**Background**

A regional inspection and rescue operator surveys power lines, bridges and accident sites with its own crews, and pays for its own repairs. It needs an electric folding quadcopter with landing skids that rides in a service vehicle and carries interchangeable sensors. It expects to share an order of 150 aircraft a year with partner services.

**Goals**

- Carry a 2 kg payload up to 150 mm deep, clear of the ground.
- Hover for 20 minutes with that payload and land with a fifth of the charge left.
- Give total thrust of at least 1.7 times the loaded weight, for gusts.
- Hold position and heading beside steel structures, where a compass is unreliable.
- Carry a small stabilised camera that sees from straight down to 20° above the horizon.
- Be unfolded by one person, without tools, in two minutes.
- Let the crew lock the motors out by hand before they approach the blades.
- Let the crew change a propeller or a leg in the field in ten minutes with hex keys.

**Constraints**

- Ready to fly without payload: at most 9.5 kg.
- Folded, with battery, propellers and antennas on: inside a vehicle locker of 900 × 450 × 450 mm.
- Survive a hard landing at three times the loaded weight.
- Work in showers and dust.
- Existing sensors mount with four M3 screws on a 60 × 24 mm pattern. They plug into a female four-pole M12 A-coded socket (IEC 61076-2-101) with battery voltage and a serial line.
- Build cost: about €6,500. Tooling for the whole aircraft: at most €30,000.
- The maker is a small aircraft and instrument firm. It has machine, sheet, laminate, bonding and electronics shops, and regional suppliers for casting, moulding, printing, forging, pressing, finishing and bought electrics.

## Design

**What the loads come to**

I size for the mass ceiling: 9.5 kg plus 2 kg is 113 N. A thrust of 1.7 times that is 192 N, so each rotor must reach about 50 N. With the rotor 332 mm from the folding joint, that puts 50 × 0.332 = 16.6 N·m on the joint. A hard landing at three times the weight puts 3 × 113 / 2 = 170 N on each leg.

**Folding four arms into a 900 mm locker**

All four arms fold backward until they point straight aft. If they lay on one level, a folded front pod would span 83 to 153 mm from the centreline and run into the rear tube at 77 to 107 mm. Moving the front joints outward would clear it, but would hang them further off the decks that hold them. I raise the front arms instead, to 298 mm against 221 mm at the rear. The front propeller's lowest screw head is 58 mm below its arm's axis and the rear sleeve rises 16.5 mm above its own, so the 77 mm step leaves 2.5 mm. The rear arms fold first.

**Rotors under the arms**

Rotors above the arms would stand further from grass, but would sweep where the satellite antennas need clear sky. With the motors hanging below, an antenna stands on each front pod, 708 mm apart. That baseline gives heading without a compass. The price is longer legs: the lowest point of the rear propellers is 163 mm above the ground.

**Propeller, motor and battery**

The rotors stand 668 mm apart fore and aft. A 606 mm propeller leaves 62 mm between discs. A 500 mm one would need about a fifth more induced power and use up most of the hover margin.

I estimate 0.75 N·m at 3,000 rpm in loaded hover, or 236 W per shaft. The direct-drive outrunner gives 1.2 N·m continuously (14 A × 0.087 N·m/A) and 2 N·m at peak. Full throttle takes about 1.5 N·m, so it is for gusts only. The 8 mm shaft runs in two 688 bearings, and the 50 N of thrust seats the bell against the lower one.

Twelve cells at 44.4 V keep the hover current near 26 A; six cells would double it. The bought 14 Ah pack then lasts 14 / 26 × 60 = 32 minutes to empty, or 26 with a fifth left.

**A hinge that shuts without tools**

A threaded collar can be left half tightened and collects grit. I use a sprung hook that snaps over a 4 mm pin. Its 8° taper wedges the joint faces together and holds by friction if its coefficient exceeds 0.07 (levers of 1.4 and 19 mm about the hook's pivot); vibration is still to be tried. The lift moment, over about 16 mm from the axis to the face's upper edge, pulls with roughly 1,000 N, shared by the hook and the 6 mm hinge pin.

Folded arms must not flop. Two disc springs clamp the knuckle with 1,320 N between friction washers. The lower one rubs on the clevis at a mean radius of 5.5 mm, the upper one under the pin's head at 3.8 mm: 1,320 × 0.25 × (5.5 + 3.8) mm is about 3.1 N·m, against 2 N·m from an arm's weight with the aircraft on its side.

Clevis, sleeve, hook and motor mount are milled from 7075-T6. The arm tube is 30 × 1.5 mm. Bending at the sleeve's mouth is 50 × 283 / 912 mm³ = 16 MPa, and the bore takes the leads.

**A frame of flat plates**

A moulded shell needs large moulds and is scrapped after one bad landing. Routed 2 mm laminate plates need no moulds and are replaced singly. Each clevis sits between two decks 32 mm apart, which turn the arm's moment into a push and a pull of about 585 N. I estimate 160 MPa in the decks. Phenolic laminate breaks at roughly 100 MPa, so plates and tubes are of carbon fibre and epoxy. Sawn 6061 bars and laser-cut bulkheads join the decks to the side plates. They and the leg sockets are anodised, because bare aluminium corrodes against carbon in the wet. The bought aluminium spacers on the belly and under the nose are still bare in the parts list, and must be ordered anodised before release.

**Covers and blades under the tooling limit**

Moulds for the five large covers, at perhaps €12,000 each, would cost twice the whole tooling budget. Nose, lid, tail and fairings are therefore powder-printed in PA12 and painted. The blades do earn moulds: 1,200 a year in two hands, plus spares, in PA6-GF30. The skid sleeves are moulded in EPDM.

**Legs**

Each strut is a 22 × 1.5 mm tube leaning 30°. The landing load acts 98 mm sideways from its socket: 170 × 98 / 464 mm³ = 36 MPa. Clamped 6061 fittings join strut, skid and frame. I estimate that a socket's M4 screw holds 22 N·m about the strut, which a load of 220 N on one skid end reaches. The tee grips the strut with a smaller M3 screw and may turn sooner.

**Wiring, cooling and lock-out**

Power, throttle and antenna leads run inside the tubes, with a loose turn that pays out as an arm folds. A 40 mm fan draws air through a cloth behind the chin grille and over the power board. The flight board sits on soft dampers at about 19 Hz, below the rotors' 50 Hz. A button on the tail, above the rear rotors, blocks the throttle signals. It is ignored while the aircraft is armed, when the motors are stopped by radio.

Battery, three-axis gimbal camera, radio, dual-antenna receiver, speed controllers and connectors are bought.

**Assembly and service**

The frame is built upward from the belly. Arms are wired and riveted on the bench, then pinned on and plugged in. Nose, lid and tail follow, and the balanced propellers go on last. A propeller comes off whole with four M3 screws, and a leg with one M4 pinch screw. Changing an arm is a workshop job, because its plugs lie under the battery bay.

**Check against the brief**

- Payload: met for the 60 × 24 mm pattern and the M12 socket. The plate's underside is 191 mm up, so a 150 mm payload clears the ground by 41 mm.
- Hover: 26 minutes estimated; to be tested.
- Thrust: 200 N is 1.9 times the weight at an estimated 10.9 kg loaded and 1.77 at the mass ceiling, where keeping level with the payload ahead leaves about 189 N, or 1.68, until its plate moves aft; to be tested on a stand.
- Mass: about 8.6 kg estimated, perhaps 8.9 kg with all wiring; to be weighed.
- Folded size: met, 806 × 369 × 393 mm in 900 × 450 × 450 mm.
- Position and heading beside steel: to be tested.
- Camera: its axis turns from 90° down to 25° up. The front blades may cross the upper corners of the picture, and its sides when it looks up: their discs begin about 17° to each side. The lens's angle must be settled to suit; to be tested.
- Lock-out: missed after a flight. The throttle is blocked at power-up, but later a hand must reach in between the rear rotors to press the button, with the motors only disarmed by radio. Before release the button must give way to a hand-held switch that shuts and opens the throttle block from outside the discs and lights only while the aircraft reports it shut; in flight neither a press nor a lost radio link may stop the motors. Still to be worked out are the switch's radio channel, the power board's input for its command, and how the aircraft knows for certain that it has landed. The model still has the tail button.
- Unfolding time, and propeller and leg changes: to be tested.
- Hard landing: missed if one skid end takes all 340 N, as the socket turns at 220 N. Sockets and tees need a key against turning. The strut would then see 340 × 199 / 464 = 146 MPa, so its tube needs a bending test and the leg a drop test.
- Showers and dust: to be tested. The joints have O-rings and the lid a gutter and gasket, but the side vents and the tail's air slots are open and need baffles or cloth first.
- Build cost and tooling: not costed; quotes must be summed against €6,500 and €30,000. Flat plates and sawn bars serve both; printed covers save moulds but cost more apiece.

Four weak spots remain.

- The carbon laminate is unproven at the 160 MPa in the decks, so the grade must be settled by coupon tests before flight.
- The payload hangs ahead of the rotors' centre and brings the centre of mass to about 19 mm ahead of it, so the front motors work harder; the payload plate must move aft.
- The front blade tips pass the nose at about 13.5 mm at rest, and I expect less in flight, when they rise. Seen from above, the nose's lower corners are cut back to 10 mm from the tips' circle, up to 23 mm above the nose's floor; uncut they would leave 7 mm. Higher up, the corner posts stand only 5 mm outside the circle. Before release tests must show that the blades stay clear at full thrust and in gusts. If they don't, the corners must go back further, and the side plates behind them too.
- The folded front propellers clear the rear sleeves by only 2.5 mm; hinge play and sag must be added up, and the front arms raised if they use it up.

design.py (build123d, millimetres) builds the pieces and their assembly, and ends with product, the parts list, where each made piece names the folder of its shop programs. Its other words: bodies: what moves as one, the first standing still; joins: how the copies of a body hold; joints: a tree, each at 0 in the pose drawn; stops: copies that meet at the end of a range; springs: their two ends; order: each copy with the way it comes from, and how far; show: about six seconds of the product at work; carries: the load of its use; yearly: how many are made in a year; spec: the ratings, loads, sizes and flows of such a product; drives: what moves each axis; tools: tool points with their payload; balances: it walks, flies, swims or balances; harnesses: wires and cables with their ends, holds and runs, cut to length. Part 1 of 4:

FILE: design.py
"""Folding industrial quadcopter with landing skids. +x is port, +y is aft, z is up."""
import math

from build123d import *


# Fasteners
PITCH = {2.5: 0.45, 3: 0.5, 4: 0.7}
CLEAR = {2.5: 2.9, 3: 3.4, 4: 4.5}
CAP_HEAD = {2.5: (4.5, 2.5, 2), 3: (5.5, 3, 2.5), 4: (7, 4, 3)}  # ISO 4762: diameter, height, key
BUTTON_HEAD = {2.5: (4.7, 1.5, 1.5), 3: (5.7, 1.65, 2), 4: (7.6, 2.2, 2.5)}  # ISO 7380
SMA_D, SMA_PITCH, SMA_HOLE = 6.35, 0.706, 6.5  # SMA, 1/4-36 UNS
LEAD_IN = 0.4
ANCHOR_BASE, ANCHOR_BASE_T, ANCHOR_D, ANCHOR_H = (12, 7), 0.6, 5, 3  # nuts bonded to the laminate
BLIND_RIVET_D, BLIND_RIVET_BULB, BLIND_RIVET_MANDREL = 3, 4.3, 2
BLIND_RIVET_HEAD, BLIND_RIVET_RIM, BLIND_RIVET_CROWN = 6.3, 0.45, 1.3

# Arms: 1 front port, 2 front starboard, 3 rear port, 4 rear starboard
ROTOR_X, ROTOR_Y = 354, 334
SWEEP = 35  # of each arm from abeam
FRONT_Z, REAR_Z = 298, 221
ARM_L = 332  # joint face to rotor axis
ARMS = {1: (1, -1), 2: (-1, -1), 3: (1, 1), 4: (-1, 1)}  # side, end
SIDES = (1, -1)
TUBE_D, TUBE_WALL, TUBE_L, TUBE_FROM = 30, 1.5, 290, 5
TUBE_END = TUBE_FROM + TUBE_L - ARM_L
SOCKET_D, SOCKET_BORE = 33, 30.1
RIVET_X, RIVET_HOLE = (-65, -50), 3.1  # from the rotor axis
RIVET_SEAT, RIVET_SEAT_D = SOCKET_D / 2 - 0.6, 6.5
ROOT_RIVET_X = (33, 43)  # on the hinge's side: they clock the tube, and so keep the rotor upright
BOND_BORE, BOND_FROM = 30.4, 11  # past its pilot the tube lies in 0.2 mm of epoxy with spacer beads

# Folding joint: x runs out along the arm from the joint face, +y is the hinge's side
CLEVIS, CLEVIS_L, CLEVIS_NECK = 32, 54, 22
CLEVIS_SCREWS = [(x, y) for x in (-36, -49) for y in (-11.5, 11.5)]
CABLE_BORE, MOUTH_D, MOUTH_L, CLEVIS_THREAD = 14, 26, 20, 8
SLEEVE_L, SLEEVE_FLAT = 49, 17
HINGE_Y, HINGE_R, HINGE_PIN, FORK_BORE = 23, 6.5, 6, 9
KNUCKLE_H, FORK_GAP = 18, 20.1
FRICTION_WASHER, FORK_BUSH_L = (6.2, 13, 1), 5  # bore, outside, thickness
DISC_SPRING, DISC_RISE = (6.2, 12.5, 0.7), 0.08  # DIN 2093 A 12.5, pressed down from a free rise of 0.3
SPRING_SHIM, SHIM_PLAY = (6.1, 13, 1.5), 0.15  # one each side of the discs, keyed on the pin's flats so that folding does not turn the nut
FOLD_END = {-1: 130.5, 1: 99}  # where a front and a rear arm meet the tail cover
BUSH_D, BUSH_SEAT, BUSH_L = 8, 7.97, 8
CATCH, HOOK_PIVOT = (-6, -23), (11, -22)
TOOTH_RAKE, TOOTH_DEPTH = 8, 2.5  # a self-locking taper that draws the joint shut
TOOTH_R, TOOTH_ARC = 19, 7  # past the catch pin the flank is an arc, eccentric to the pivot, so that its taper stays the same
HEEL_GAP, THROAT_GAP = 1.2, 2.2  # room for the hook to wedge on until it has taken up 0.17 mm of play
SEAL_CORD, SEAL_DEPTH = 1.5, 1.3  # a soft O-ring in the joint face keeps rain out; it loads the hook with 11 N
LUG_R, LUG_H, LUG_GAP, LATCH_PIN = 4.5, 20, 9.2, 4
PIN_SEAT, HOOK_BORE = 3.98, 4.1  # reamed for a press fit and a running fit
CATCH_HEAD, CATCH_L, CATCH_GROOVE = (6, 1), 23, (3.2, LUG_H + 0.1, 0.7)  # groove for DIN 6799 3.2: diameter, place, width
HOOK_T, HOOK_SWING = 8.8, 15
HOOK_SPRING_X, HOOK_SPRING_SEATS, SPRING_SEAT_D = 24, (-16.2, -29.2), 6.5
BLEND = 4.2  # inside corners of the milled fittings

# Pod: the origin lies where the tube's axis meets the rotor's
DRUM_D, DRUM_LOW, DRUM_TOP = 70, -10, 7
POD_ROOM_D, POD_FLOOR = 57, -8
SOCKET_X = (-77, -35.5)
POD_WAY_D, POD_WAY_Z = 12, -1
PINCH_SCREWS = [(x, y) for x in (-69, -61) for y in (-20, 20)]
PINCH_SEAT, PINCH_FLUTE, SLIT, SLIT_Z, SLIT_END = 4, 0.4, 1.2, -2, -49
CAP_D, CAP_TOP, CAP_EAR, CAP_PAD = 62, 12, 9, 14
CAP_SCREW_R, CAP_SEAT_D = 31.7, 7
CAP_ROOM_D, CAP_ROOM_TOP, CAP_THREAD = 54, 9, (6, 8)
FIN_RADII, FIN_GROOVE, FIN_DEPTH = (17, 19.6, 22.2, 24.8, 27.4), 1.5, 1.2
FIN_STARTS, FIN_SPAN = (-34, 56, 236), 68
LAMP_BLOCK_X, LAMP_BLOCK, LAMP_SEAT, LAMP_WAY, LAMP_WAY_D = -28, (14, 20), 18, (-24.5, 0), 4
FOOT_SCREW_Y, FOOT_T, FOOT_TOP, FOOT_STUB = 12, 1.5, 21, 5.5
ANTENNA_H = 48
PHASE_WAY, PHASE_WAY_SIZE = (24, 0), (6, 14)

# Motor, in the pod's frame
MOTOR_PCD, MOTOR_PILOT, MOTOR_FLANGE_D, MOTOR_FLANGE_LOW = 32, 20, 38, -14.5
STATOR_D, STATOR_BORE, STATOR_Z, STATOR_SLOTS = 60, 22, (-30.5, -15.5), 24
STATOR_STOP_D, BASE_LOW, BASE_WAY = 25, -31, 13
BEARING_D, BEARING_W, SHAFT_D = 16, 5, 8  # 688
BEARING_SEAT, SHAFT_JOURNAL = BEARING_D + 0.02, SHAFT_D + 0.004  # the outer rings slide in; the inner rings are pressed on a k5 journal
TOP_BEARING_Z, WAVE_H = -17, 0.9
BELL_D, BELL_TOP, BELL_LOW, BELL_FLOOR = 68, -11, -36.5, -33.5
MAGNET_D, MAGNET_Z, BELL_STEP_D = 66, (-31, -15), 63
AIR_GAP, MAGNET_T = 0.4, 1.2  # the rest of the ring is the magnets' steel yoke
BELL_HUB_D, BELL_HUB_TOP, BELL_NOSE_D = 28, -32, 10.4
BELL_WINDOW_D, BELL_WINDOW_R, BELL_WINDOWS = 13, 22.5, 8
SPIGOT_D, SPIGOT_LOW, HUB_PCD = 12, -40.5, 21
SHAFT_TOP, SHAFT_HEAD, CLIP_GROOVE = -10, (9.5, 1), (7.6, 0.9)
CONTROLLER, CONTROLLER_PLATE = (14, 32, 8), 1.5
CONTROLLER_PADS_Z, CONTROLLER_SOCKET_Y, CONTROLLER_BRIDGE_X = -2, 8, -23.5

# Propeller
HUB_HORN, HUB_TOP, HUB_WEB, HUB_LOW, HUB_D, HUB_END_D = -35.5, -37.5, -41, -43.5, 29, 18
BLADE_R, BLADE_EYE_D, BLADE_EYE_H, BLADE_BUSH, BLADE_WASHER = 31, 16, 6.4, 6, 0.5
BLADE_SPRING = (6.4, 11, 0.3, 0.6)  # wave washer: bore, outside, thickness, fitted height; its 90 N hold a blade with 90 N mm
STRAP_T, FULL_THRUST = 2.5, 50
BLADE_EDGE = 0.8
BLADE_GATE = 4  # it stays open until the eye is packed
BLADE_SWING = 130  # either way, to the hub's screws or its strap
BLADE_ROWS = [  # from the pivot: x, leading edge, trailing edge, rise, pitch angle, thickness
    (4.5, 6, -6, 0, 0, 5.4), (13, 9, -9, 0, 4, 5), (24, 13, -14, 0.4, 12, 4.6), (39, 17, -23, 1, 19, 4.3), (60, 17.5, -28, 1.4, 19, 4.1),
    (92, 16.5, -26, 1.6, 17, 3.8), (135, 14.5, -21.5, 1.6, 14, 3.2), (185, 12, -17, 1.6, 12, 2.6), (227, 10, -13, 1.6, 10, 2.1), (253, 8.5, -11, 1.6, 9, 1.8),
    (266, 7, -9.5, 1.6, 9, 1.6), (272, 5, -8, 1.6, 9, 1.4)]

# Frame
PLATE = 2
INNER = 53  # half the width between the side plates
OUTER = INNER + PLATE
BELLY_Z, MID_Z = REAR_Z - CLEVIS / 2 - PLATE, REAR_Z + CLEVIS / 2
LOW_DECK_Z, TOP_DECK_Z = FRONT_Z - CLEVIS / 2 - PLATE, FRONT_Z + CLEVIS / 2
NOSE_FLOOR_Z = 262
CHIN_Y, STERN_Y = -137, 180
BAR, BAR_SCREW_X = 8, 40
CROSS_BARS = {"floor": [(-199, 268), (-171, 268)], "low": [(-191, 286)], "top": [(-191, 310)]}  # y, z
NOSE_SCREWS = [(-225, 315), (-225, 282)]
TAIL_SCREWS = [(125, 317), (154, 304), (175, 275), (175, 246)]
BLOCK_L, BLOCK_SIDE_HOLES, BLOCK_FOOT_HOLE = 29, (10, 24), 17  # from the outer end
BLOCK_X, BLOCK_Z = INNER - BAR / 2, BELLY_Z + PLATE + BAR / 2
BLOCK_ENDS = [(CHIN_Y + 2, 1), (57, -1)]  # y, and the way the block runs
RAIL_L, RAIL_Y, RAIL_DECK_SCREW, RAIL_SIDE_SCREW = 30, (23, 82), 10, 5
RAIL_Z = MID_Z - BAR / 2
BEARER, BEARER_Y, BEARER_SCREW_Y = 12, (-146, -101), (-141, -122, -112)
BEARER_X, BEARER_Z = INNER - BEARER / 2, LOW_DECK_Z - BEARER / 2
BULKHEAD_T, BULKHEAD_H, BULKHEAD_Y = 6, TOP_DECK_Z - MID_Z - PLATE, (-83, 107)
BULKHEAD_SCREW_X, BULKHEAD_SIDE_Z, BULKHEAD_POST_X = 34, 53, 16
SIDE_OUTLINE = [(CHIN_Y + 2, BELLY_Z), (STERN_Y, BELLY_Z), (STERN_Y, 297), (124, 322), (-102, 322), (-102, LOW_DECK_Z), (-167, LOW_DECK_Z), (-167, 323),
                (-223, 323), (-230, 318), (-230, 276), (-223, NOSE_FLOOR_Z), (-150, NOSE_FLOOR_Z), (CHIN_Y + 2, 247)]
REAR_WINDOW_Y = (102, 147)
LIGHT_WAY = (-95, 292)
SIDE_VENTS, SIDE_VENT, SIDE_VENT_LEAN = [(-17.5 - 14 * k, 270.5) for k in range(4)], (17, 3.4), 55
SHIELD_X, SHIELD_Y = 44, -168  # the wall round a front arm's latch
PAYLOAD_POSTS, PAYLOAD_DROP = [(x, y) for x in (-48, 48) for y in (-84, -60)], 10
PAYLOAD_Y, PAYLOAD_PLATE, PAYLOAD_HOLES = -72, (110, 38), (60, 24)

# Covers
WALL, PLAY = 2, 0.3
SKIN = OUTER + PLAY + WALL
ROOF_Z, ROOF_X, SHOULDER_Z, SKIRT_Z = 337, 40, 330, 323
NOSE_TIP = (24, -277, 331)
NOSE_RAKE = 8.5
TIP_GAP, TIP_GAP_TOP = 10, 285  # the nose's lower corners keep this far outside the front blades' circle, up to this height
NOSE_FACETS = {  # a point and the way out, on the port side
    "roof": ((0, 0, ROOF_Z), (0, 0, 1)), "shoulder": ((ROOF_X, 0, ROOF_Z), (ROOF_Z - SHOULDER_Z, 0, SKIN - ROOF_X)), "side": ((SKIN, 0, 0), (1, 0, 0)),
    "face": (NOSE_TIP, (0, -1, -math.tan(math.radians(NOSE_RAKE)))), "brow": (NOSE_TIP, (0, -1, 1)), "bonnet": ((0, -240, ROOF_Z), (0, -1, 16)),
    "chin": ((0, -270, 284), (0, -22, -17)), "floor": ((0, 0, NOSE_FLOOR_Z), (0, 0, -1)), "cheek": (NOSE_TIP, (6, -6, -1))}
LOUVRES, LOUVRE_PITCH, LOUVRE_FALL = 5, 8.3, 12
LENS, LENS_T, LENS_DROP = (10, 38), 2, 24  # below the nose's tip
LAMP_BOARD, LAMP_BOARD_DEPTH, LAMP_SCREW_X = (32, 30), 8, 12
EAR_SCREW, EAR_SEAT = (62, -153), SKIRT_Z - 1
SEAM_Y, SEAM = -104, 1
LID_END = [(SKIN + 1, 112), (ROOF_X, 128)]
LID_PIVOT, LID_PIN, LID_OPEN = (-118, 331), (3, 20), 110  # it rests open, past centre
LID_NECK, LID_LUG, LID_PIN_X = 18, (18.3, 24.3), 8
LID_NECK_R, LID_SPOKE = (21, 26), 5
GUTTER_Y, GUTTER_DROP = (-108, -98.5), (3.4, 5)  # under the lid's seam; its floor and its underside below the roof
GASKET_Y, GASKET_T = (-102.5, -98.5), 2
KNOB_Y, KNOB_STEM, KNOB_TRAVEL = 111, (8, 10), 5
KNOB_PLAN, KNOB_TRACK = [(7, -14), (12, -9), (12, 10)], 0.6
BOLT_Z, BOLT_Y, BOLT_RAMP = (329, ROOF_Z - WALL - PLAY), (101, 132.5), 30  # the ramp leans so far from upright
LID_SPRING_Y, LID_SPRING_Z = (88, 104), 331.8
TAIL_SIDE = [(110, SHOULDER_Z), (126, SHOULDER_Z), (188, 302), (183, 285), (183, BELLY_Z), (110, BELLY_Z)]
TAIL_MIDDLE = [(110, ROOF_Z), (137, ROOF_Z), (201, 308), (195, 288), (195, BELLY_Z), (110, BELLY_Z)]
WHIP_AT, WHIP_OUT, WHIP_H = (0, 195, 276), 21, 117
FAIRING_X = 70
FAIRING_FOOT = [(-103, 322), (16, 322), (98, 242), (98, BELLY_Z), (72, BELLY_Z), (0, 276), (-103, 276)]
FAIRING_FACE = [(-103, 314), (11, 314), (89, 238), (89, BELLY_Z), (85, BELLY_Z), (4, 285), (-103, 285)]
FAIRING_SCREWS = [(-93, 309), (78, 209)]
LIGHT_LINE, LIGHT_W, LIGHT_T = [(-90, 300.5), (11, 300.5), (78, 234)], 4, 2
TRIM_T = 1.5
CHIN_TRIM = [(-136.5, 214), (-133, 215), (-133, 229), (-131, 232), (-131, 243), (-133, 249), (-150, 266), (-165, 266), (-165, 262.5), (-151.5, 262.5), (-136.5, 247.5)]
TAIL_TRIM = [(115, 315.5), (159.7, 294.2), (166.2, 284.9), (166.2, 214), (159, 214), (159, 283), (153, 291), (115, 309)]
GRILLE_SLOTS, GRILLE_PITCH, GRILLE_SLOT = 6, 15, 11
FILTER, FILTER_T, FILTER_Y, FILTER_Z = (88, 46), 1, CHIN_Y + 6, 234
FAN, FAN_T, FAN_PITCH, FAN_AT = 40, 10, 32, (0, -119, 234)

# Landing gear: a leg's frame stands on the skid's axis, with z up the strut
LEG_Y, LEG_LEAN, SKID_X, SKID_Z = -9, 30, 168.5, 16
SKID_D, SKID_L, STRUT_D, STRUT_FROM, STRUT_L, LEG_WALL = 20, 400, 22, 13, 218, 1.5
SKID_BORE, STRUT_BORE = SKID_D + 0.1, STRUT_D + 0.1
GRIP_L, GRIP_D, GRIP_BORE, GRIP_RIBS, GRIP_PITCH, GRIP_RIB_R = 100, 29, 19.5, 7, 14, 3
TEE, TEE_Z, TEE_SOCKET_D, TEE_TOP = (26, 27), (-12, 17), 26, 43
TEE_EAR, TEE_EAR_LOW, TEE_PINCH = 5, 31, (16.5, 37)
TEE_CHEEK, TEE_SCREWS = -16.5, [(-13.5, -9.5), (-13.5, 9.5)]
TEE_JAW = (-11.8, -8)  # the corner of the skid clamp's jaw, under its ear
TEE_SEAT, TEE_SEAT_D = 13.5, 6.5  # the heads are sunk on top; the tips stay 3 mm off the ground
LEG_SOCKET_W, LEG_BARREL, LEG_BORE_L, LEG_EAR = 26, 28, 35, 7
LEG_SCREW_X = (24, 34)
LEG_PINCH_D = 4  # the socket's pinch screw, tightened to 3 N m
SAW_D, LEG_SLIT, TEE_SLIT = 50, (-27, 8), (26, 45)  # the clamps' slits and their centres

# Gimbal
GIMBAL_Y, CAMERA_Z, CAMERA_Y, CAMERA = -199, 201, -9, (43, 21, 33)
GIMBAL_POSTS, GIMBAL_DROP = [(x, GIMBAL_Y + y) for x in (-27, 27) for y in (-7.5, 7.5)], 20
DAMPER_PITCH, DAMPER_H, DAMPER_NECK, DAMPER_SWAY = 38, 9, 5, 3.5
DAMPER_Z = NOSE_FLOOR_Z - GIMBAL_DROP
YAW_D, YAW_Z, GIMBAL_WAY_Y = 25, 236, -186

# Electrics
BOARD_T, BOARD_R = 1.6, 2
BATTERY_VOLTS, ARM_AMPS, MOTOR_AMPS = 44.4, 13, 14
VIDEO_NETS = ["ETH_TXP", "ETH_TXN", "ETH_RXP", "ETH_RXN"]
GIMBAL_NETS, RADIO_NETS = ["GIMBAL_12V", "GND", "SBUS"], ["RADIO_12V", "GND", "TO_RADIO", "FROM_RADIO"]  # from pin 1 on
PAYLOAD_NETS = ["PAYLOAD_V", "TO_OUTLET", "GND", "FROM_OUTLET"]
LINK_NETS = ["+5V", "GND", "SBUS", "TO_RADIO", "FROM_RADIO", "SAFE", "PWM1", "PWM2", "PWM3", "PWM4", "VSENSE", "ISENSE", "ARMED", "TO_PAYLOAD", "FROM_PAYLOAD"]
RECEIVER_NETS, LAMP_NETS = ["RTK_5V", "GND", "TO_RTK", "FROM_RTK"], ["LAMP_5V", "LAMP"]
BATTERY, BATTERY_Y, TRAY_FLOOR = (94, 174, 82), 12, 4
TRAY_PLAY, TRAY_SEAT, TRAY_H, PLUG_FLOAT = 0.4, 12, 26, 1  # the tray holds the pack before the plug's float is used up
BATTERY_Z = MID_Z + PLATE + TRAY_FLOOR
BELT_Y, BELT_W, BELT_T = (-52, 55), 20, 1.2
PLUG_BODY, PLUG_Y, PLUG_SCREW_X, PLUG_FLANGE = (24, 16), 20, 17, 3
POWER_BOARD, POWER_Y, POWER_HOLES, POWER_LIFT = (86, 84), -74, (78, 76), 10
TERMINALS, TERMINAL, TERMINAL_RING = [(-8, 12), (8, 12)], (10, 6), 0.8  # for the battery leads: places, width and height, a ring's thickness
TERMINAL_PINS, TERMINAL_HOLES = [(4.44 * i, 4.44 * j) for i in (-1, 0, 1) for j in (-1, 0, 1) if i or j], (1.85, 4.3)  # holes for a pin and for the screw
FLIGHT_BOARD, FLIGHT_Y, FLIGHT_HOLES, FLIGHT_LIFT = (78, 40), -165, (70, 32), 4
FLIGHT_DAMPERS, CARRIER_Z = (48, 28), LOW_DECK_Z + PLATE + DAMPER_H
FLIGHT_Z = CARRIER_Z + PLATE + FLIGHT_LIFT
BAROMETER_AT = (32, -5)  # on the flight board
RECEIVER, RECEIVER_Y = (54, 36, 11), -178
RADIO, RADIO_Y = (50, 34, 16), 152
BUTTON_DOWN, BUTTON_HOLE = 40, 12.2  # down the tail's slope
OUTLET_AT, OUTLET_HOLE, TIE_AT = (0, 70), 16.2, (12, 30)
STRIP_LEG, STRIP_W, STRIP_LAMPS = 90, 8, range(9, 85, 15)  # along each leg of the light, from its corner

# The payload's socket: IEC 61076-2-101, M12, A-coded
OUTLET_SPOTS = [(-1.77, 1.77), (1.77, 1.77), (1.77, -1.77), (-1.77, -1.77)]  # contacts 1 to 4 on their 5 mm circle, clockwise on a female's face
OUTLET_PIND = 1  # pin diameter of the plug
OUTLET_KEYS = [90]
OUTLET_RIBS = []
OUTLET_KEYW = 0.9
OUTLET_MATE = 12  # inner thread, which takes the screw of a cable plug with pins, pitch 1 mm
OUTLET_CORE = 8.4  # insert diameter
OUTLET_DEEP = 9  # depth of the room for the plug
OUTLET_THREAD = 16  # thread in the panel
OUTLET_FACE = 10  # front end above the seat
OUTLET_TAIL = 9  # housing behind the seat
OUTLET_CUP = 4  # length of the solder ends
OUTLET_L = 23  # length overall
OUTLET_FLANGE = 20  # flange diameter
OUTLET_FZ = -3  # where the flange begins
OUTLET_FT = 3  # flange thickness
OUTLET_NUT = 19  # nut across flats
OUTLET_NZ = 2  # where the nut begins
OUTLET_NUTT = 3  # nut thickness

UP, DOWN, AFT, AHEAD, TO_PORT = (0, 0, 1), (0, 0, -1), (0, 1, 0), (0, -1, 0), (1, 0, 0)
ON_BASE = (Align.CENTER, Align.CENTER, Align.MIN)
CUT = Mode.SUBTRACT


# ---------------------------------------------------------------- frames and hole patterns

def pod_frame(arm):
    side, end = ARMS[arm]
    return Pos(side * ROTOR_X, end * ROTOR_Y, FRONT_Z if end < 0 else REAR_Z) * Rot(0, 0, end * SWEEP if side > 0 else 180 - end * SWEEP)


def root_frame(arm):
    return pod_frame(arm) * Pos(-ARM_L, 0, 0)


def joint_frame(arm):
    """The starboard joints are the port ones turned over, so that every hinge lies aft."""
    return root_frame(arm) * Rot(0 if ARMS[arm][0] > 0 else 180, 0, 0)


def hinge_frame(arm):
    return root_frame(arm) * Pos(0, ARMS[arm][0] * HINGE_Y, 0)


def catch_frame(arm):
    return root_frame(arm) * Pos(CATCH[0], ARMS[arm][0] * CATCH[1], LUG_H / 2)


def hub_frame(arm):
    return pod_frame(arm) * Rot(0, 0, 90)


def blade_frames(arm):
    return [hub_frame(arm) * Rot(0, 0, turn) * Pos(BLADE_R, 0, HUB_LOW - BLADE_WASHER - BLADE_EYE_H / 2) for turn in (0, 180)]


def leg_frame(side):
    return Pos(side * SKID_X, LEG_Y, SKID_Z) * Rot(0, 0, 90 - 90 * side) * Rot(0, -LEG_LEAN, 0)


def facing(at, way):
    return Plane(at, z_dir=way).location


def point(frame, x=0, y=0, z=0):
    return tuple(round(v, 3) for v in (frame * Pos(x, y, z)).position)


def way(frame, x=0, y=0, z=0):
    return tuple(round(v, 6) for v in (frame * Pos(x, y, z)).position - frame.position)


def ring(radius, count, start=45):
    return [(radius * math.cos(math.radians(start + k * 360 / count)), radius * math.sin(math.radians(start + k * 360 / count))) for k in range(count)]


def grid(pitch, y=0):
    return [(i * pitch[0] / 2, y + j * pitch[1] / 2) for i in SIDES for j in SIDES]


def both(half):
    """An outline from its port half."""
    return half + [(-x, y) for x, y in reversed(half)]


def clevis_holes(*arms):
    return [point(root_frame(arm), *p)[:2] for arm in arms for p in CLEVIS_SCREWS]


def bar_holes(which):
    return [(s * BAR_SCREW_X, y) for y, _ in CROSS_BARS[which] for s in SIDES]


LEG_HOLES = [(s * x, LEG_Y) for s in SIDES for x in LEG_SCREW_X]
BLOCK_HOLES = [(s * BLOCK_X, y + run * BLOCK_FOOT_HOLE) for y, run in BLOCK_ENDS for s in SIDES]
BULKHEAD_HOLES = [(s * BULKHEAD_SCREW_X, y) for y in BULKHEAD_Y for s in SIDES]
BEARER_BOLTS = [(x, y) for x, y in clevis_holes(1, 2) if INNER - BEARER < abs(x) < INNER]
BEARER_HOLES = [(y, BEARER_Z) for y in BEARER_SCREW_Y]
RAIL_DECK_HOLES = [hole for y in RAIL_Y for hole in grid((2 * BLOCK_X, 2 * RAIL_DECK_SCREW), y)]
RAIL_SIDE_HOLES = [(y + s * RAIL_SIDE_SCREW, RAIL_Z) for y in RAIL_Y for s in SIDES]
PLUG_HOLES = [(s * PLUG_SCREW_X, PLUG_Y) for s in SIDES]
EAR_HOLES = [(s * EAR_SCREW[0], EAR_SCREW[1]) for s in SIDES]
HUB_SCREWS = ring(HUB_PCD / 2, 4, 0)
SIDE_HOLES = [(y + run * d, BLOCK_Z) for y, run in BLOCK_ENDS for d in BLOCK_SIDE_HOLES] + [(y, MID_Z + PLATE + BULKHEAD_SIDE_Z) for y in BULKHEAD_Y] + RAIL_SIDE_HOLES
NOSE_FACE = Plane(Plane((0, *NOSE_TIP[1:]), x_dir=(1, 0, 0), z_dir=NOSE_FACETS["face"][1]).location * Pos(0, -LENS_DROP, 0))
TAIL_SLOPE = Plane(Pos(0, *TAIL_MIDDLE[1]) * Rot(math.degrees(math.atan2(TAIL_MIDDLE[2][1] - ROOF_Z, TAIL_MIDDLE[2][0] - TAIL_MIDDLE[1][0])), 0, 0) * Pos(0, BUTTON_DOWN))
LIGHT_LEGS = [math.degrees(math.atan2(z - LIGHT_LINE[1][1], y - LIGHT_LINE[1][0])) for y, z in LIGHT_LINE[::2]]
LEG_MOUTH = STRUT_FROM + STRUT_L - LEG_BORE_L
LEG_PINCH = (-LEG_BARREL / 2 - LEG_EAR / 2 + 1, 7)  # x, z from the socket's mouth
TO_LEG_SOCKET = (leg_frame(1) * Pos(0, 0, LEG_MOUTH)).inverse()

# Tapped holes that are drilled in a jig: mouth, way in, size, length of thread, depth drilled
END_TAPS = [((s * INNER, 0, 0), (-s, 0, 0), 3, 8, 10) for s in SIDES]
BAR_TAPS = END_TAPS + [((s * BAR_SCREW_X, 0, BAR / 2), DOWN, 3, BAR, BAR) for s in SIDES]
BLOCK_TAPS = [((0, 0, 0), (0, 1, 0), 3, 5, 6.5), ((0, BLOCK_FOOT_HOLE, BAR / 2), DOWN, 3, BAR, BAR)] + [((BAR / 2, y, 0), (-1, 0, 0), 3, BAR, BAR) for y in BLOCK_SIDE_HOLES]
RAIL_TAPS = [tap for s in SIDES for tap in (((0, s * RAIL_DECK_SCREW, BAR / 2), DOWN, 3, BAR, BAR), ((BAR / 2, s * RAIL_SIDE_SCREW, 0), (-1, 0, 0), 3, BAR, BAR))]
BEARER_TAPS = [((BEARER / 2, y, 0), (-1, 0, 0), 3, 8, 10) for y in BEARER_SCREW_Y]
BULKHEAD_TAPS = [tap for s in SIDES for tap in (((s * BULKHEAD_SCREW_X, 0, BULKHEAD_T / 2), (0, 1, 0), 3, BAR, BAR),
                                                ((s * BULKHEAD_SCREW_X, BULKHEAD_H, BULKHEAD_T / 2), (0, -1, 0), 3, BAR, BAR),
                                                ((s * INNER, BULKHEAD_SIDE_Z, BULKHEAD_T / 2), (-s, 0, 0), 3, BAR, BAR))]
LEG_TAPS = [(point(TO_LEG_SOCKET, x, LEG_Y, z), way(TO_LEG_SOCKET, z=into), 4, 8, 10.5) for x in LEG_SCREW_X for z, into in ((MID_Z, -1), (BELLY_Z + PLATE, 1))]
CARRIER_TAPS = [((x, y, PLATE), DOWN, 3, PLATE, PLATE) for x, y in grid(FLIGHT_HOLES)]


# ---------------------------------------------------------------- features

def pad(plane, points, amount, mode=Mode.ADD, r=0, two_ways=False):
    """Extrudes a polygon, its corners rounded by r."""
    with BuildSketch(plane) as outline:
        Polygon(*points, align=None)
        if r:
            fillet(outline.vertices(), r)
    extrude(outline.sketch, amount, dir=plane.z_dir, both=two_ways, mode=mode)


def slab(centres, size, z, mode=Mode.ADD, r=0, plane=Plane.XY):
    """Extrudes rectangles from z[0] to z[1]."""
    with BuildSketch(plane.offset(z[0])) as outline:
        with Locations(*centres):
            RectangleRounded(*size, r) if r else Rectangle(*size)
    extrude(outline.sketch, z[1] - z[0], dir=plane.z_dir, mode=mode)


def discs(centres, d, z, mode=Mode.ADD, plane=Plane.XY):
    """Extrudes circles from z[0] to z[1]: bosses, or holes."""
    with BuildSketch(plane.offset(z[0])) as outline:
        with Locations(*centres):
            Circle(d / 2)
    extrude(outline.sketch, z[1] - z[0], dir=plane.z_dir, mode=mode)


def disc(d, z, mode=Mode.ADD, plane=Plane.XY):
    discs([(0, 0)], d, z, mode, plane)


def block(x, y, z, mode=Mode.ADD):
    with Locations((sum(x) / 2, sum(y) / 2, sum(z) / 2)):
        Box(abs(x[1] - x[0]), abs(y[1] - y[0]), abs(z[1] - z[0]), mode=mode)


def turned(profile, mode=Mode.ADD, plane=Plane.XY):
    """Revolves a profile of (radius, z) about the plane's normal."""
    with BuildSketch(Plane(plane.location * Plane.XZ.location)) as outline:
        Polygon(*profile, align=None)
    revolve(outline.sketch, Axis(plane.origin, plane.z_dir), mode=mode)


def hexagon(across, z, mode=Mode.ADD):
    pad(Plane.XY.offset(z[0]), ring(across / math.sqrt(3), 6, 0), z[1] - z[0], mode)


def lead_in(at, out, d):
    turned([(0, 0), (d / 2 + LEAD_IN, 0), (d / 2 - LEAD_IN, -2 * LEAD_IN), (0, -2 * LEAD_IN)], CUT, Plane(at, z_dir=out))


def tapped(holes):
    for at, into, size, length, depth in holes:
        disc(size, (-0.1, length), CUT, Plane(at, z_dir=into))
        if depth > length:
            disc(size - PITCH[size], (length, depth), CUT, Plane(at, z_dir=into))


def ruled(sections, mode=Mode.ADD):
    """A ruled loft through polygons, each given with its plane."""
    faces = []
    for plane, points in sections:
        with BuildSketch(plane) as outline:
            Polygon(*points, align=None)
        faces.append(outline.sketch.face())
    loft(faces, ruled=True, mode=mode)


def octagon(w, h, c):
    return both([(w / 2 - c, -h / 2), (w / 2, c - h / 2), (w / 2, h / 2 - c), (w / 2 - c, h / 2)])


def corners(sketch, *places):
    """The sketch's vertices nearest to these places."""
    return [sketch.vertices().sort_by_distance((*p, 0))[0] for p in places]


def end_view(d, bars):
    """A round socket seen along its tube, blended into the bars (y0, y1, z0, z1) that leave it sideways."""
    with BuildSketch(Plane.YZ) as view:
        Circle(d / 2)
        for y0, y1, z0, z1 in bars:
            with Locations(((y0 + y1) / 2, (z0 + z1) / 2)):
                Rectangle(y1 - y0, z1 - z0)
        fillet([v for v in view.vertices() if abs(math.hypot(v.X, v.Y) - d / 2) < 0.01 and abs(v.X) > 1], BLEND)
    return view.sketch


# ---------------------------------------------------------------- frame

THROUGH = (0, PLATE)
LEG_NOTCH = (LEG_Y - LEG_SOCKET_W / 2 - 2, LEG_Y + LEG_SOCKET_W / 2 + 2)


def make_side_plate():
    """Lies flat: its x is the aircraft's y, its y the aircraft's z."""
    notches = [p for y0, y1 in (LEG_NOTCH, REAR_WINDOW_Y) for p in ((y0, BELLY_Z), (y0, MID_Z + 4), (y1, MID_Z + 4), (y1, BELLY_Z))]
    with BuildPart() as plate:
        pad(Plane.XY, SIDE_OUTLINE[:1] + notches + SIDE_OUTLINE[1:], PLATE, r=1.6)
        discs(SIDE_HOLES + BEARER_HOLES + NOSE_SCREWS + TAIL_SCREWS + FAIRING_SCREWS + sum(CROSS_BARS.values(), []), CLEAR[3], THROUGH, CUT)
        with BuildSketch():
            with Locations(*SIDE_VENTS):
                SlotOverall(*SIDE_VENT, rotation=SIDE_VENT_LEAN)
        extrude(amount=PLATE, mode=CUT)
        discs([LIGHT_WAY], 8, THROUGH, CUT)
    return plate.part


def rear_ear():
    return [(INNER, 105), (62, 105), (66, 117), (56, 132), (INNER, 132)]


def make_belly_plate():
    with BuildPart() as plate:
        pad(Plane.XY, both([(INNER, CHIN_Y + 2), (INNER, LEG_NOTCH[0]), (40, LEG_NOTCH[0]), (40, LEG_NOTCH[1]), (INNER, LEG_NOTCH[1]), *rear_ear(), (INNER, STERN_Y)]), PLATE, r=1.6)
        discs(BLOCK_HOLES + PAYLOAD_POSTS + grid(POWER_HOLES, POWER_Y), CLEAR[3], THROUGH, CUT)
        discs(clevis_holes(3, 4) + LEG_HOLES, CLEAR[4], THROUGH, CUT)
        discs([OUTLET_AT], OUTLET_HOLE, THROUGH, CUT)
        discs([(s * TIE_AT[0] + dx, TIE_AT[1]) for s in SIDES for dx in (-4, 4)], CLEAR[3], THROUGH, CUT)  # for cable ties
    return plate.part


def make_mid_deck():
    notch = [(INNER, BELT_W / 2 + 6), (BATTERY[0] / 2, BELT_W / 2 + 1)]
    belts = [(x, y + s * half) for y in BELT_Y for s in (-1, 1) for x, half in notch[::-s]]
    with BuildPart() as deck:
        pad(Plane.XY, both([(INNER, BULKHEAD_Y[0] - 4), *belts, *rear_ear(), (INNER, 170)]), PLATE, r=1.6)
        discs(BULKHEAD_HOLES + PLUG_HOLES + RAIL_DECK_HOLES, CLEAR[3], THROUGH, CUT)
        discs(clevis_holes(3, 4) + LEG_HOLES, CLEAR[4], THROUGH, CUT)
        pad(Plane.XY, both([(31, -75), (31, -25), (17, -20), (16, -3)]), PLATE, CUT, 6)  # a hand reaches the power board's plugs
        slab([(0, 68)], (60, 56), THROUGH, CUT, 12)
        slab([(0, PLUG_Y)], (PLUG_BODY[0] + 1, PLUG_BODY[1] + 1), THROUGH, CUT, 2)
        slab([(0, 120)], (24, 14), THROUGH, CUT, 4)  # the radio's cable
    return deck.part


def make_lower_arm_deck():
    with BuildPart() as deck:
        pad(Plane.XY, both([(INNER, -197), (INNER, -163), (58, -163), (76, -134), (64, -106), (INNER, -106), (INNER, -100), (42, -100), (26, -122), (26, -140)]), PLATE, r=1.6)
        discs(bar_holes("low"), CLEAR[3], THROUGH, CUT)
        discs(grid(FLIGHT_DAMPERS, FLIGHT_Y), DAMPER_NECK, THROUGH, CUT)
        discs(clevis_holes(1, 2), CLEAR[4], THROUGH, CUT)
    return deck.part


def make_upper_arm_deck():
    with BuildPart() as deck:
        pad(Plane.XY, both([(INNER, -197), (INNER, -166), (60, -166), (80, -135), (64, -106), (INNER, -106), (INNER, BULKHEAD_Y[0] + 4)]), PLATE, r=1.6)
        discs(bar_holes("top") + BULKHEAD_HOLES[:2] + EAR_HOLES, CLEAR[3], THROUGH, CUT)
        discs(clevis_holes(1, 2), CLEAR[4], THROUGH, CUT)
        slab([(0, -114)], (54, 50), THROUGH, CUT, 6)  # the lid's hinge and the antenna cables
    return deck.part


def make_nose_floor():
    with BuildPart() as plate:
        pad(Plane.XY, both([(43, -235), (INNER, -223), (INNER, -165)]), PLATE, r=1.6)
        discs(bar_holes("floor") + GIMBAL_POSTS, CLEAR[3], THROUGH, CUT)
        slab([(0, GIMBAL_WAY_Y)], (20, 12), THROUGH, CUT, 3)
    return plate.part


def make_damper_plate():
    notch = YAW_D / 2 + DAMPER_SWAY
    with BuildPart() as plate:
        pad(Plane.XY, both([(notch, notch), (notch, -9), (13, -25), (24, -25), (32, -10), (32, 10), (24, 25)]), PLATE, r=4)
        discs([(x, y - GIMBAL_Y) for x, y in GIMBAL_POSTS], CLEAR[3], THROUGH, CUT)
        discs(grid((DAMPER_PITCH, DAMPER_PITCH)), DAMPER_NECK, THROUGH, CUT)
    return plate.part


def make_payload_plate():
    with BuildPart() as plate:
        slab([(0, 0)], PAYLOAD_PLATE, THROUGH, r=4)
        discs([(x, y - PAYLOAD_Y) for x, y in PAYLOAD_POSTS] + grid(PAYLOAD_HOLES), CLEAR[3], THROUGH, CUT)
        slab([(0, 0)], (40, 16), THROUGH, CUT, 5)
    return plate.part


def make_bulkhead():
    post = 3
    with BuildPart() as bulkhead:
        pad(Plane.XY, both([(42, 0), (44, 4), (INNER, 4), (INNER, BULKHEAD_H)]), BULKHEAD_T, r=1)
        slab([(0, BULKHEAD_H / 2)], (2 * (BULKHEAD_POST_X - post), BULKHEAD_H - 2 * BAR), (0, BULKHEAD_T), CUT, 3)
        for s in SIDES:
            near, far = s * (BULKHEAD_POST_X + post), s * (INNER - BAR)
            pad(Plane.XY, [(near, BAR), (far - s * 6, BAR), (far, BAR + 6), (far, BULKHEAD_H - BAR), (near, BULKHEAD_H - BAR)], BULKHEAD_T, CUT, 3)
        tapped(BULKHEAD_TAPS)
    return bulkhead.part


def make_cross_bar():
    with BuildPart() as bar:
        Box(2 * INNER, BAR, BAR)
        tapped(BAR_TAPS)
    return bar.part


def make_flight_carrier():
    """With the board it puts 65 g on four damper balls: about 19 Hz, under the rotors' 50 Hz."""
    with BuildPart() as carrier:
        slab([(0, 0)], FLIGHT_BOARD, THROUGH, r=3)
        discs(grid(FLIGHT_DAMPERS), DAMPER_NECK, THROUGH, CUT)
        tapped(CARRIER_TAPS)
    return carrier.part


def make_latch_shield():
    """Shuts the nose's bay off from the opening in which a front arm's hook swings."""
    x, y, _ = point(root_frame(1), 0, -CLEVIS / 2 - PLAY)
    flank = [(at, y + (x - at) * math.tan(math.radians(SWEEP))) for at in (SHIELD_X + WALL, SHIELD_X)]
    with BuildPart() as shield:
        pad(Plane.XY, [(SHIELD_X, SHIELD_Y - WALL), (INNER - PLAY, SHIELD_Y - WALL), (INNER - PLAY, SHIELD_Y), (SHIELD_X + WALL, SHIELD_Y), *flank], CLEVIS - PLAY)
    return shield.part


def make_corner_block():
    with BuildPart() as corner:
        Box(BAR, BLOCK_L, BAR, align=(Align.CENTER, Align.MIN, Align.CENTER))
        tapped(BLOCK_TAPS)
    return corner.part


def make_deck_rail():
    """Ties the mid deck to a side plate beside the leg and the rear arm, which closes the frame's box."""
    with BuildPart() as rail:
        Box(BAR, RAIL_L, BAR)
        tapped(RAIL_TAPS)
    return rail.part


def make_arm_bearer():
    """Carries a front arm's lift from its clevis into the side plate."""
    with BuildPart() as bearer:
        block((-BEARER / 2, BEARER / 2), BEARER_Y, (-BEARER / 2, BEARER / 2))
        discs([(x - BEARER_X, y) for x, y in BEARER_BOLTS[:2]], CLEAR[4], (-BEARER, BEARER), CUT)
        tapped(BEARER_TAPS)
    return bearer.part


def make_battery_tray():
    """Its rim flares out to the side plates and the bulkheads, so that the pack finds its seat from anywhere in the bay."""
    seat = [size + 2 * TRAY_PLAY for size in BATTERY[:2]]
    rim = (2 * (INNER - PLAY), BULKHEAD_Y[1] - BULKHEAD_Y[0] - BULKHEAD_T - 2 * PLAY)

    def level(z, size, grown, corner):
        return Plane((0, BATTERY_Y, z)), octagon(size[0] + 2 * grown, size[1] + 2 * grown, corner)

    with BuildPart() as tray:
        ruled([level(0, seat, WALL, 2), level(TRAY_SEAT, seat, WALL, 2), level(TRAY_H - 4, rim, 0, 2), level(TRAY_H, rim, 0, 2)])
        ruled([level(TRAY_FLOOR, seat, 0, 1), level(TRAY_SEAT, seat, 0, 1), level(TRAY_H, rim, -0.9, 1.5)], CUT)
        slab([(0, -46), (0, 66)], (74, 46), (1.2, TRAY_FLOOR), CUT, 6)  # the front well is a roof over the power board
        slab([(0, 66)], (74, 46), (0, TRAY_FLOOR), CUT, 6)
        slab([(0, PLUG_Y)], (2 * PLUG_SCREW_X + 8 + 2 * PLAY, PLUG_BODY[1] + 2 * PLAY), (0, TRAY_FLOOR), CUT, 2)  # the socket's flange locates it
        discs(LEG_HOLES, 9, (0, TRAY_FLOOR), CUT)
        discs(RAIL_DECK_HOLES, 7.5, (0, 2.4), CUT)
        slab([(s * (BATTERY[0] / 2 + 4), y) for s in SIDES for y in BELT_Y], (8, BELT_W + 2), (0, TRAY_H), CUT)
    return tray.part


# ---------------------------------------------------------------- covers

def faceted(facets, symmetric=True):
    """What the planes (point, way out, inset) leave of a block round the nose."""
    with BuildPart() as solid:
        block((-80, 80), (-300, SEAM_Y - SEAM / 2), (240, 360))
        for (x, y, z), (i, j, k), inset in facets:
            for s in SIDES if i and symmetric else (1,):
                split(bisect_by=Plane((s * x, y, z), z_dir=(s * i, j, k)).offset(-inset), keep=Keep.BOTTOM)
    return solid.part


def under_roof(drop, reach):
    """The roof's line from the middle over the port shoulder, so far below it."""
    return [(0, ROOF_Z - drop), (ROOF_X, ROOF_Z - drop), (reach, ROOF_Z - drop - (reach - ROOF_X) * (ROOF_Z - SHOULDER_Z) / (SKIN - ROOF_X))]


def make_lid_gasket():
    floor, top = (under_roof(drop, OUTER - 1)[1:] for drop in (GUTTER_DROP[0], GUTTER_DROP[0] - GASKET_T))
    with BuildPart() as gasket:
        pad(Plane.XZ.offset(-GASKET_Y[1]), both(floor + top[::-1]), GASKET_Y[1] - GASKET_Y[0])
    return gasket.part

def make_nose_cover():
    bevel = ((SKIN, 0, 325), (4, 0, 3))
    eyelid = ((*NOSE_TIP[:2], SHOULDER_Z), (9, -5, 9))
    cheek = Plane(NOSE_TIP, x_dir=(1, 1, 0), z_dir=NOSE_FACETS["cheek"][1])
    outside = faceted([(*facet, 0) for facet in NOSE_FACETS.values()])
    room = faceted([(*facet, WALL + 1.2 * (name == "cheek")) for name, facet in NOSE_FACETS.items()] + [(*bevel, WALL), (*eyelid, WALL)])
    notch = faceted([(eyelid[0], (-9, 5, -9), 0), ((23, -277, 0), (-2, 1, 0), 0), ((0, -243, 0), (0, 1, 0), 0)], symmetric=False)
    with BuildPart() as cover:
        add(outside)
        split(bisect_by=Plane.YZ, keep=Keep.TOP)  # the port half
        add(notch, mode=CUT)
        for y0, y1 in ((-250, -206), (-156, -112)):  # bevels on the shoulder
            ruled([(Plane.XZ.offset(-y), [(x + 3, 321), (x + 3, ROOF_Z), (x - 9, ROOF_Z)]) for y, x in ((y0 - 5, SKIN + 4), (y0 + 3, SKIN), (y1 - 3, SKIN), (y1 + 5, SKIN + 4))], CUT)
        for k in range(LOUVRES):
            ledge = cheek.location * Pos(0, -12 - k * LOUVRE_PITCH) * Rot(0, 0, -LOUVRE_FALL) * Plane.YZ.offset(-2).location
            pad(Plane(ledge), [(-1, 0.2), (0.4, -1.8), (7, 0.2)], 40, CUT)
        ruled([(Plane((x, y, z)), ring(r, 12, 15)) for x, y, z, r in ((51.5, -238, NOSE_FLOOR_Z + 0.5, 6.5), (51.5, -246, 320, 6.5), (49.5, -239, 329, 4.5))])  # corner post
        pad(Plane.YZ.offset(SKIN - 1), [(-244, 316), (-231, 312), (-217, 296), (-217, 291), (-232, 308), (-244, 312)], 2.2)  # rib
        discs([(ROTOR_X, -ROTOR_Y)], 2 * (BLADE_R + BLADE_ROWS[-1][0] + TIP_GAP), (NOSE_FLOOR_Z - 1, TIP_GAP_TOP), CUT)  # room for the front blades' tips
        discs(NOSE_SCREWS, 9, (SKIN - 1, SKIN + 1), plane=Plane.YZ)
        add(room, mode=CUT)
        pad(Plane.YZ, [(-223, 255), (-223, 264), (-216, 278), (-216, 316), (-210, SKIRT_Z), (SEAM_Y, SKIRT_Z), (SEAM_Y, 255)], 70, CUT)
        block((0, OUTER + PLAY), (-236, -220), (255, NOSE_FLOOR_Z + WALL + 1), CUT)
        discs(NOSE_SCREWS, 6.4, (SKIN, SKIN + 1), CUT, Plane.YZ)
        discs(NOSE_SCREWS, CLEAR[3], (OUTER, SKIN), CUT, Plane.YZ)
        pad(Plane.XY.offset(319), [(OUTER + PLAY, -170), (SKIN, -170), (80, -135), (65, SEAM_Y - SEAM / 2), (OUTER + PLAY, SEAM_Y - SEAM / 2)], SKIRT_Z - 319)  # ear over the arm's root
        discs([EAR_SCREW], 8, (TOP_DECK_Z + PLATE, SKIRT_Z))
        discs([EAR_SCREW], 6.4, (EAR_SEAT, SKIRT_Z), CUT)
        discs([EAR_SCREW], CLEAR[3], (TOP_DECK_Z, SKIRT_Z), CUT)
        floor, underside = (under_roof(drop, OUTER) for drop in GUTTER_DROP)  # the gutter drains down the shoulders
        pad(Plane.XZ.offset(-GUTTER_Y[1]), underside + floor[::-1], GUTTER_Y[1] - GUTTER_Y[0])
        pad(Plane.XZ.offset(SEAM / 2 - SEAM_Y), floor + under_roof(1, OUTER)[::-1], SEAM_Y - SEAM / 2 - GUTTER_Y[0])
        discs([LID_PIVOT], 9, LID_LUG, plane=Plane.YZ)  # hinge lug
        slab([(LID_PIVOT[0], LID_PIVOT[1] + 1.5)], (26, 7), LID_LUG, plane=Plane.YZ)
        discs([LID_PIVOT], LID_PIN[0] + 0.2, LID_LUG, CUT, Plane.YZ)
        mirror(about=Plane.YZ)
        pad(NOSE_FACE.offset(-5), octagon(LENS[0] + 8, LENS[1] + 6, 4), 4)  # seat of the lens
        ruled([(NOSE_FACE.offset(0.1), octagon(LENS[0] + 6, LENS[1] + 7, 5)), (NOSE_FACE.offset(-1.5), octagon(LENS[0] + 2 * PLAY, LENS[1] + 2 * PLAY, 2.5))], CUT)
        pad(NOSE_FACE.offset(-1.5 - LENS_T), octagon(LENS[0] + 2 * PLAY, LENS[1] + 2 * PLAY, 2.5), LENS_T, CUT)
        pad(NOSE_FACE.offset(-6), octagon(LENS[0] - 3, LENS[1] - 4, 1), 3, CUT)
        discs([(s * LAMP_SCREW_X, 0) for s in SIDES], 5.5, (-LAMP_BOARD_DEPTH, -1), plane=NOSE_FACE)
        discs([(s * LAMP_SCREW_X, 0) for s in SIDES], 1.7, (-LAMP_BOARD_DEPTH, -WALL), CUT, NOSE_FACE)
    return cover.part


def lid_plan(gap):
    return both([(SKIN + 1, SEAM_Y), *((x, y + gap) for x, y in LID_END)])


def make_lid():
    inside, (near, far) = OUTER + PLAY, LID_NECK_R
    stop = (GUTTER_Y[0] - LID_PIVOT[0], ROOF_Z - GUTTER_DROP[1] - LID_PIVOT[1])
    spoke = math.degrees(math.atan2(stop[1], stop[0]) - math.asin(LID_SPOKE / 2 / math.hypot(*stop))) - LID_OPEN
    with BuildPart() as lid:
        pad(Plane.XZ.offset(-130), both([(SKIN, 312), (SKIN, SHOULDER_Z), (ROOF_X, ROOF_Z)]), 130 - SEAM_Y - SEAM / 2)
        pad(Plane.XZ.offset(-130), both([(inside, 311), (inside, SHOULDER_Z - 1.4), (ROOF_X - 0.4, ROOF_Z - WALL)]), 240, CUT)
        pad(Plane.XY.offset(300), lid_plan(0), 50, Mode.INTERSECT)
        pad(Plane.YZ, [(SEAM_Y, SKIRT_Z), (20, SKIRT_Z), (34, 311), (SEAM_Y, 311)], 60, CUT, two_ways=True)  # over the fairings
        pad(Plane.YZ, [(108, 311), (114, 329), (116, 329), (116, 311)], 60, CUT, two_ways=True)
        pad(Plane.XY.offset(ROOF_Z - 0.6), both([(22, -92), (29, -83), (29, 66), (22, 76)]), 1, CUT)  # sunk panel
        for s in SIDES:  # grips
            slab([(80, z) for z in (316.5, 321, 325.5)], (54, 2), (s * (SKIN - 0.7), s * SKIN), CUT, 0.9, Plane.YZ)
            discs([(41, 321)], 10, (s * (SKIN - 0.7), s * SKIN), CUT, Plane.YZ)
        with BuildSketch(Plane.YZ.shift_origin((0, *LID_PIVOT))):  # gooseneck hinge
            Circle(far)
            Circle(near, mode=CUT)
            Polygon((0, 0), *ring(2 * far, 1, spoke), (2 * far, -2 * far), (2 * far, 4.5), (near - 2, 4.5), align=None, mode=Mode.INTERSECT)
            with Locations(Rot(0, 0, spoke)):  # the spoke stops under the gutter
                Rectangle(far - 0.5, LID_SPOKE, align=(Align.MIN, Align.CENTER))
            Circle(3.5)
            Circle(LID_PIN[0] / 2 + 0.15, mode=CUT)
        extrude(amount=LID_NECK, both=True)
        block((-LID_NECK, LID_NECK), (LID_PIVOT[0] + near + 0.5, -80), (331, ROOF_Z - 1))  # its root runs out into two ribs
        slab([(s * (LID_NECK - 1.5), 10) for s in SIDES], (3, 180), (331, ROOF_Z - 1))
        slab([(0, KNOB_Y - KNOB_TRAVEL / 2)], (KNOB_STEM[0] + 2 * PLAY, KNOB_STEM[1] + KNOB_TRAVEL), (330, ROOF_Z), CUT)
        track = [(x + PLAY, KNOB_Y + y + (PLAY if y > 0 else -KNOB_TRAVEL - PLAY)) for x, y in KNOB_PLAN]
        pad(Plane.XY.offset(ROOF_Z - KNOB_TRACK), both(track), KNOB_TRACK, CUT)
        block((-5, 5), (LID_SPRING_Y[0] - 2, LID_SPRING_Y[0] + 6), (BOLT_Z[0] - 0.6, ROOF_Z - 1))  # the spring's seat
        discs([(0, LID_SPRING_Z)], 4.4, (-LID_SPRING_Y[0] - 6, -LID_SPRING_Y[0]), CUT, Plane.XZ)
    return lid.part


def make_latch_knob():
    """Its origin lies on the lid's top."""
    with BuildPart() as knob:
        pad(Plane.XY.offset(-KNOB_TRACK), both(KNOB_PLAN), 2)
        slab([(0, -1)], (15, 12), (2 - KNOB_TRACK, 7.5), r=1.5)
        chamfer(knob.edges().group_by(Axis.Z)[-1], 1)
        slab([(0, 0)], KNOB_STEM, (BOLT_Z[1] - ROOF_Z - 1, 0))
        disc(2.3, (-4, 5.5), CUT)
    return knob.part


def make_latch_bolt():
    (y0, y1), (z0, z1) = (y - KNOB_Y for y in BOLT_Y), (z - ROOF_Z for z in BOLT_Z)
    run = KNOB_TRAVEL - 0.7
    toe = z1 - 1 - run / math.tan(math.radians(BOLT_RAMP))
    with BuildPart() as bolt:
        pad(Plane.YZ, [(y0, z0), (y1 - run - 5, z0), (y1 - run - 2, toe), (y1 - run, toe), (y1, z1 - 1), (y1, z1), (y0, z1)], 8, two_ways=True)
        slab([(0, 0)], (KNOB_STEM[0] + 2 * PLAY, KNOB_STEM[1] + PLAY), (z1 - 1, z1), CUT)  # keyed on the knob's stem
        disc(3.2, (z0, z1), CUT)
        discs([(0, LID_SPRING_Z - ROOF_Z)], 4, (KNOB_Y - LID_SPRING_Y[1], -y0), CUT, Plane.XZ)
    return bolt.part


def make_tail_cover():
    side_room = [(109, 328.6), (126, 328.6), (185.5, 301), (181, 285.5), (181, BELLY_Z + WALL), (109, BELLY_Z + WALL)]
    middle_room = [(109, ROOF_Z - WALL), (136.5, ROOF_Z - WALL), (198.5, 307), (193, 288.5), (193, BELLY_Z + WALL), (109, BELLY_Z + WALL)]
    inside = OUTER + PLAY
    with BuildPart() as cover:
        ruled([(Plane.YZ.offset(x), rows) for x, rows in ((-SKIN, TAIL_SIDE), (-ROOF_X, TAIL_MIDDLE), (ROOF_X, TAIL_MIDDLE), (SKIN, TAIL_SIDE))])
        ruled([(Plane.YZ.offset(x), rows) for x, rows in ((-inside, side_room), (0.5 - ROOF_X, middle_room), (ROOF_X - 0.5, middle_room), (inside, side_room))], CUT)
        pad(Plane.YZ, [(100, 323), (160, 294.5), (166.5, 285), (166.5, 195), (100, 195)], 60, CUT, two_ways=True)
        block((-inside, inside), (160, STERN_Y + PLAY), (195, BELLY_Z + WALL + 1), CUT)
        pad(Plane.XY.offset(300), lid_plan(0.6), 50, CUT)
        edge = LID_END[1][1] + 0.6
        pad(Plane.YZ, [(edge, ROOF_Z - 1), (edge + math.tan(math.radians(BOLT_RAMP)), ROOF_Z), (edge, ROOF_Z)], 9, CUT, two_ways=True)  # lead-in for the lid's bolt
        disc(20, (-3, -1), plane=TAIL_SLOPE)  # seat of the safety button
        disc(BUTTON_HOLE, (-3, 1), CUT, TAIL_SLOPE)
        discs(TAIL_SCREWS, CLEAR[3], (-60, 60), CUT, Plane.YZ)
        discs([(0, WHIP_AT[2])], SMA_HOLE, (-200, -190), CUT, Plane.XZ)
        slab([(s * 19, 214 + 7 * k) for s in SIDES for k in range(5)], (30, 3.5), (-200, -190), CUT, 1.5, Plane.XZ)  # air outlet
    return cover.part


def light_band(width):
    with BuildSketch() as band:
        with BuildLine():
            Polyline(*LIGHT_LINE)
            offset(amount=width / 2)
        make_face()
    return band.sketch


def make_port_fairing():
    room_x, room_end = FAIRING_X - 3, 88  # the inner face runs on into the hood's
    foot_room = [(-101, 320), (15, 320), (96, 241), (96, 205), (73, 205), (1, 278), (-101, 278)]
    face_room = [(-98.5, 313), (11, 313), (room_end, 238), (room_end, 205), (84, 205), (4, 286), (-101, 286)]
    with BuildPart() as fairing:
        ruled([(Plane.YZ.offset(OUTER), FAIRING_FOOT), (Plane.YZ.offset(FAIRING_X), FAIRING_FACE)])
        split(bisect_by=Plane((FAIRING_X, FAIRING_FACE[0][0], 305), z_dir=(5, -10, 4)), keep=Keep.BOTTOM)  # facet on the front corner
        ruled([(Plane.XY.offset(z), [(OUTER, 87), (FAIRING_X - c, 87), (83 - c, 104), (66 - c, 124), (OUTER, 124)]) for z, c in ((BELLY_Z, 0), (239, 0), (243.5, 3))])  # hood over the rear clevis
        ruled([(Plane.YZ.offset(OUTER), foot_room), (Plane.YZ.offset(room_x), face_room)], CUT)
        pad(Plane.XY.offset(BELLY_Z - 1), [(OUTER, room_end), (room_x, room_end), (80, 104), (80, 130), (OUTER, 130)], 36, CUT)
        block((OUTER, 67), (103, 130), (MID_Z, 241.6), CUT)
        extrude(Plane.YZ.offset(FAIRING_X) * light_band(LIGHT_W + 3 * PLAY), -LIGHT_T, mode=CUT)
        for turn in LIGHT_LEGS:  # the lamps shine into the light guide
            leg = Plane(Plane.YZ.location * Pos(*LIGHT_LINE[1]) * Rot(0, 0, turn))
            slab([(along + STRIP_LAMPS.step / 2, 0) for along in STRIP_LAMPS[::2]], (28, 2), (FAIRING_X - 4, FAIRING_X), CUT, plane=leg)
        slab([(-68 + 5.7 * k, 289.5) for k in range(11)], (2, 6), (FAIRING_X - 4, FAIRING_X), CUT, plane=Plane.YZ)  # vents
        discs(FAIRING_SCREWS[:1], 9, (OUTER, FAIRING_X - 2), plane=Plane.YZ)
        discs(FAIRING_SCREWS[1:], 9, (OUTER, OUTER + 6), plane=Plane.YZ)
        discs(FAIRING_SCREWS, 6.2, (OUTER + 4, FAIRING_X), CUT, Plane.YZ)
        discs(FAIRING_SCREWS, CLEAR[3], (OUTER, FAIRING_X), CUT, Plane.YZ)
    return fairing.part


def make_starboard_fairing():
    port = make_port_fairing()
    with BuildPart() as fairing:
        mirror(port, about=Plane.YZ)
    return fairing.part


def make_light_guide():
    with BuildPart() as guide:
        extrude(light_band(LIGHT_W), LIGHT_T, dir=UP)
    return guide.part


def make_chin_strip():
    with BuildPart() as strip:
        pad(Plane.XY, CHIN_TRIM, TRIM_T)
    return strip.part


def make_tail_strip():
    with BuildPart() as strip:
        pad(Plane.XY, TAIL_TRIM, TRIM_T)
    return strip.part


def make_nose_lens():
    with BuildPart() as lens:
        pad(Plane.XY, octagon(*LENS, 2.5), LENS_T)
    return lens.part


def make_grille():
    half, back = INNER - PLAY, FAN_AT[1] - FAN_T
    fan_holes = grid((FAN_PITCH, FAN_PITCH), FAN_AT[2])
    with BuildPart() as grille:
        pad(Plane.YZ, [(CHIN_Y, BELLY_Z), (CHIN_Y + WALL, BELLY_Z), (CHIN_Y + WALL, 248), (-151, NOSE_FLOOR_Z + WALL), (-164.7, NOSE_FLOOR_Z + WALL),
                       (-164.7, NOSE_FLOOR_Z), (-152, NOSE_FLOOR_Z), (CHIN_Y, 247)], half, two_ways=True)
        pad(Plane.YZ, [(CHIN_Y + 1, 211), (CHIN_Y + 6, 211), (CHIN_Y + 6, 250), (-145, NOSE_FLOOR_Z + WALL), (-151, NOSE_FLOOR_Z + WALL), (CHIN_Y + 1, 248)], 44.6, two_ways=True)  # depth of the bars
        with BuildSketch(Plane.XZ.offset(120)):
            with Locations((0, 236.5)):
                with GridLocations(GRILLE_PITCH, 0, GRILLE_SLOTS, 1):
                    RectangleRounded(GRILLE_SLOT, 47, 4)
        extrude(amount=40, mode=CUT)
        pad(Plane.YZ, [(FILTER_Y, 247), (FILTER_Y, 250), (-145, NOSE_FLOOR_Z + WALL), (-147, NOSE_FLOOR_Z + WALL), (FILTER_Y - 1.4, 249.4), (FILTER_Y - 1.4, 247)], 44.6, two_ways=True)  # blind above the filter
        discs(fan_holes, 6, (-back, -CHIN_Y - 2), plane=Plane.XZ)  # the fan's bosses
        discs(fan_holes, 2.3, (-back, -CHIN_Y - 1.2), CUT, Plane.XZ)
        discs([(s * BLOCK_X, BLOCK_Z) for s in SIDES], CLEAR[3], (130, 140), CUT, Plane.XZ)
    return grille.part


def make_air_filter():
    """Water-repellent filter cloth behind the grille."""
    with BuildPart() as cloth:
        slab([(0, 0)], FILTER, (0, FILTER_T), r=2)
        discs(grid((FAN_PITCH, FAN_PITCH), FAN_AT[2] - FILTER_Z), 6.4, (0, FILTER_T), CUT)
    return cloth.part
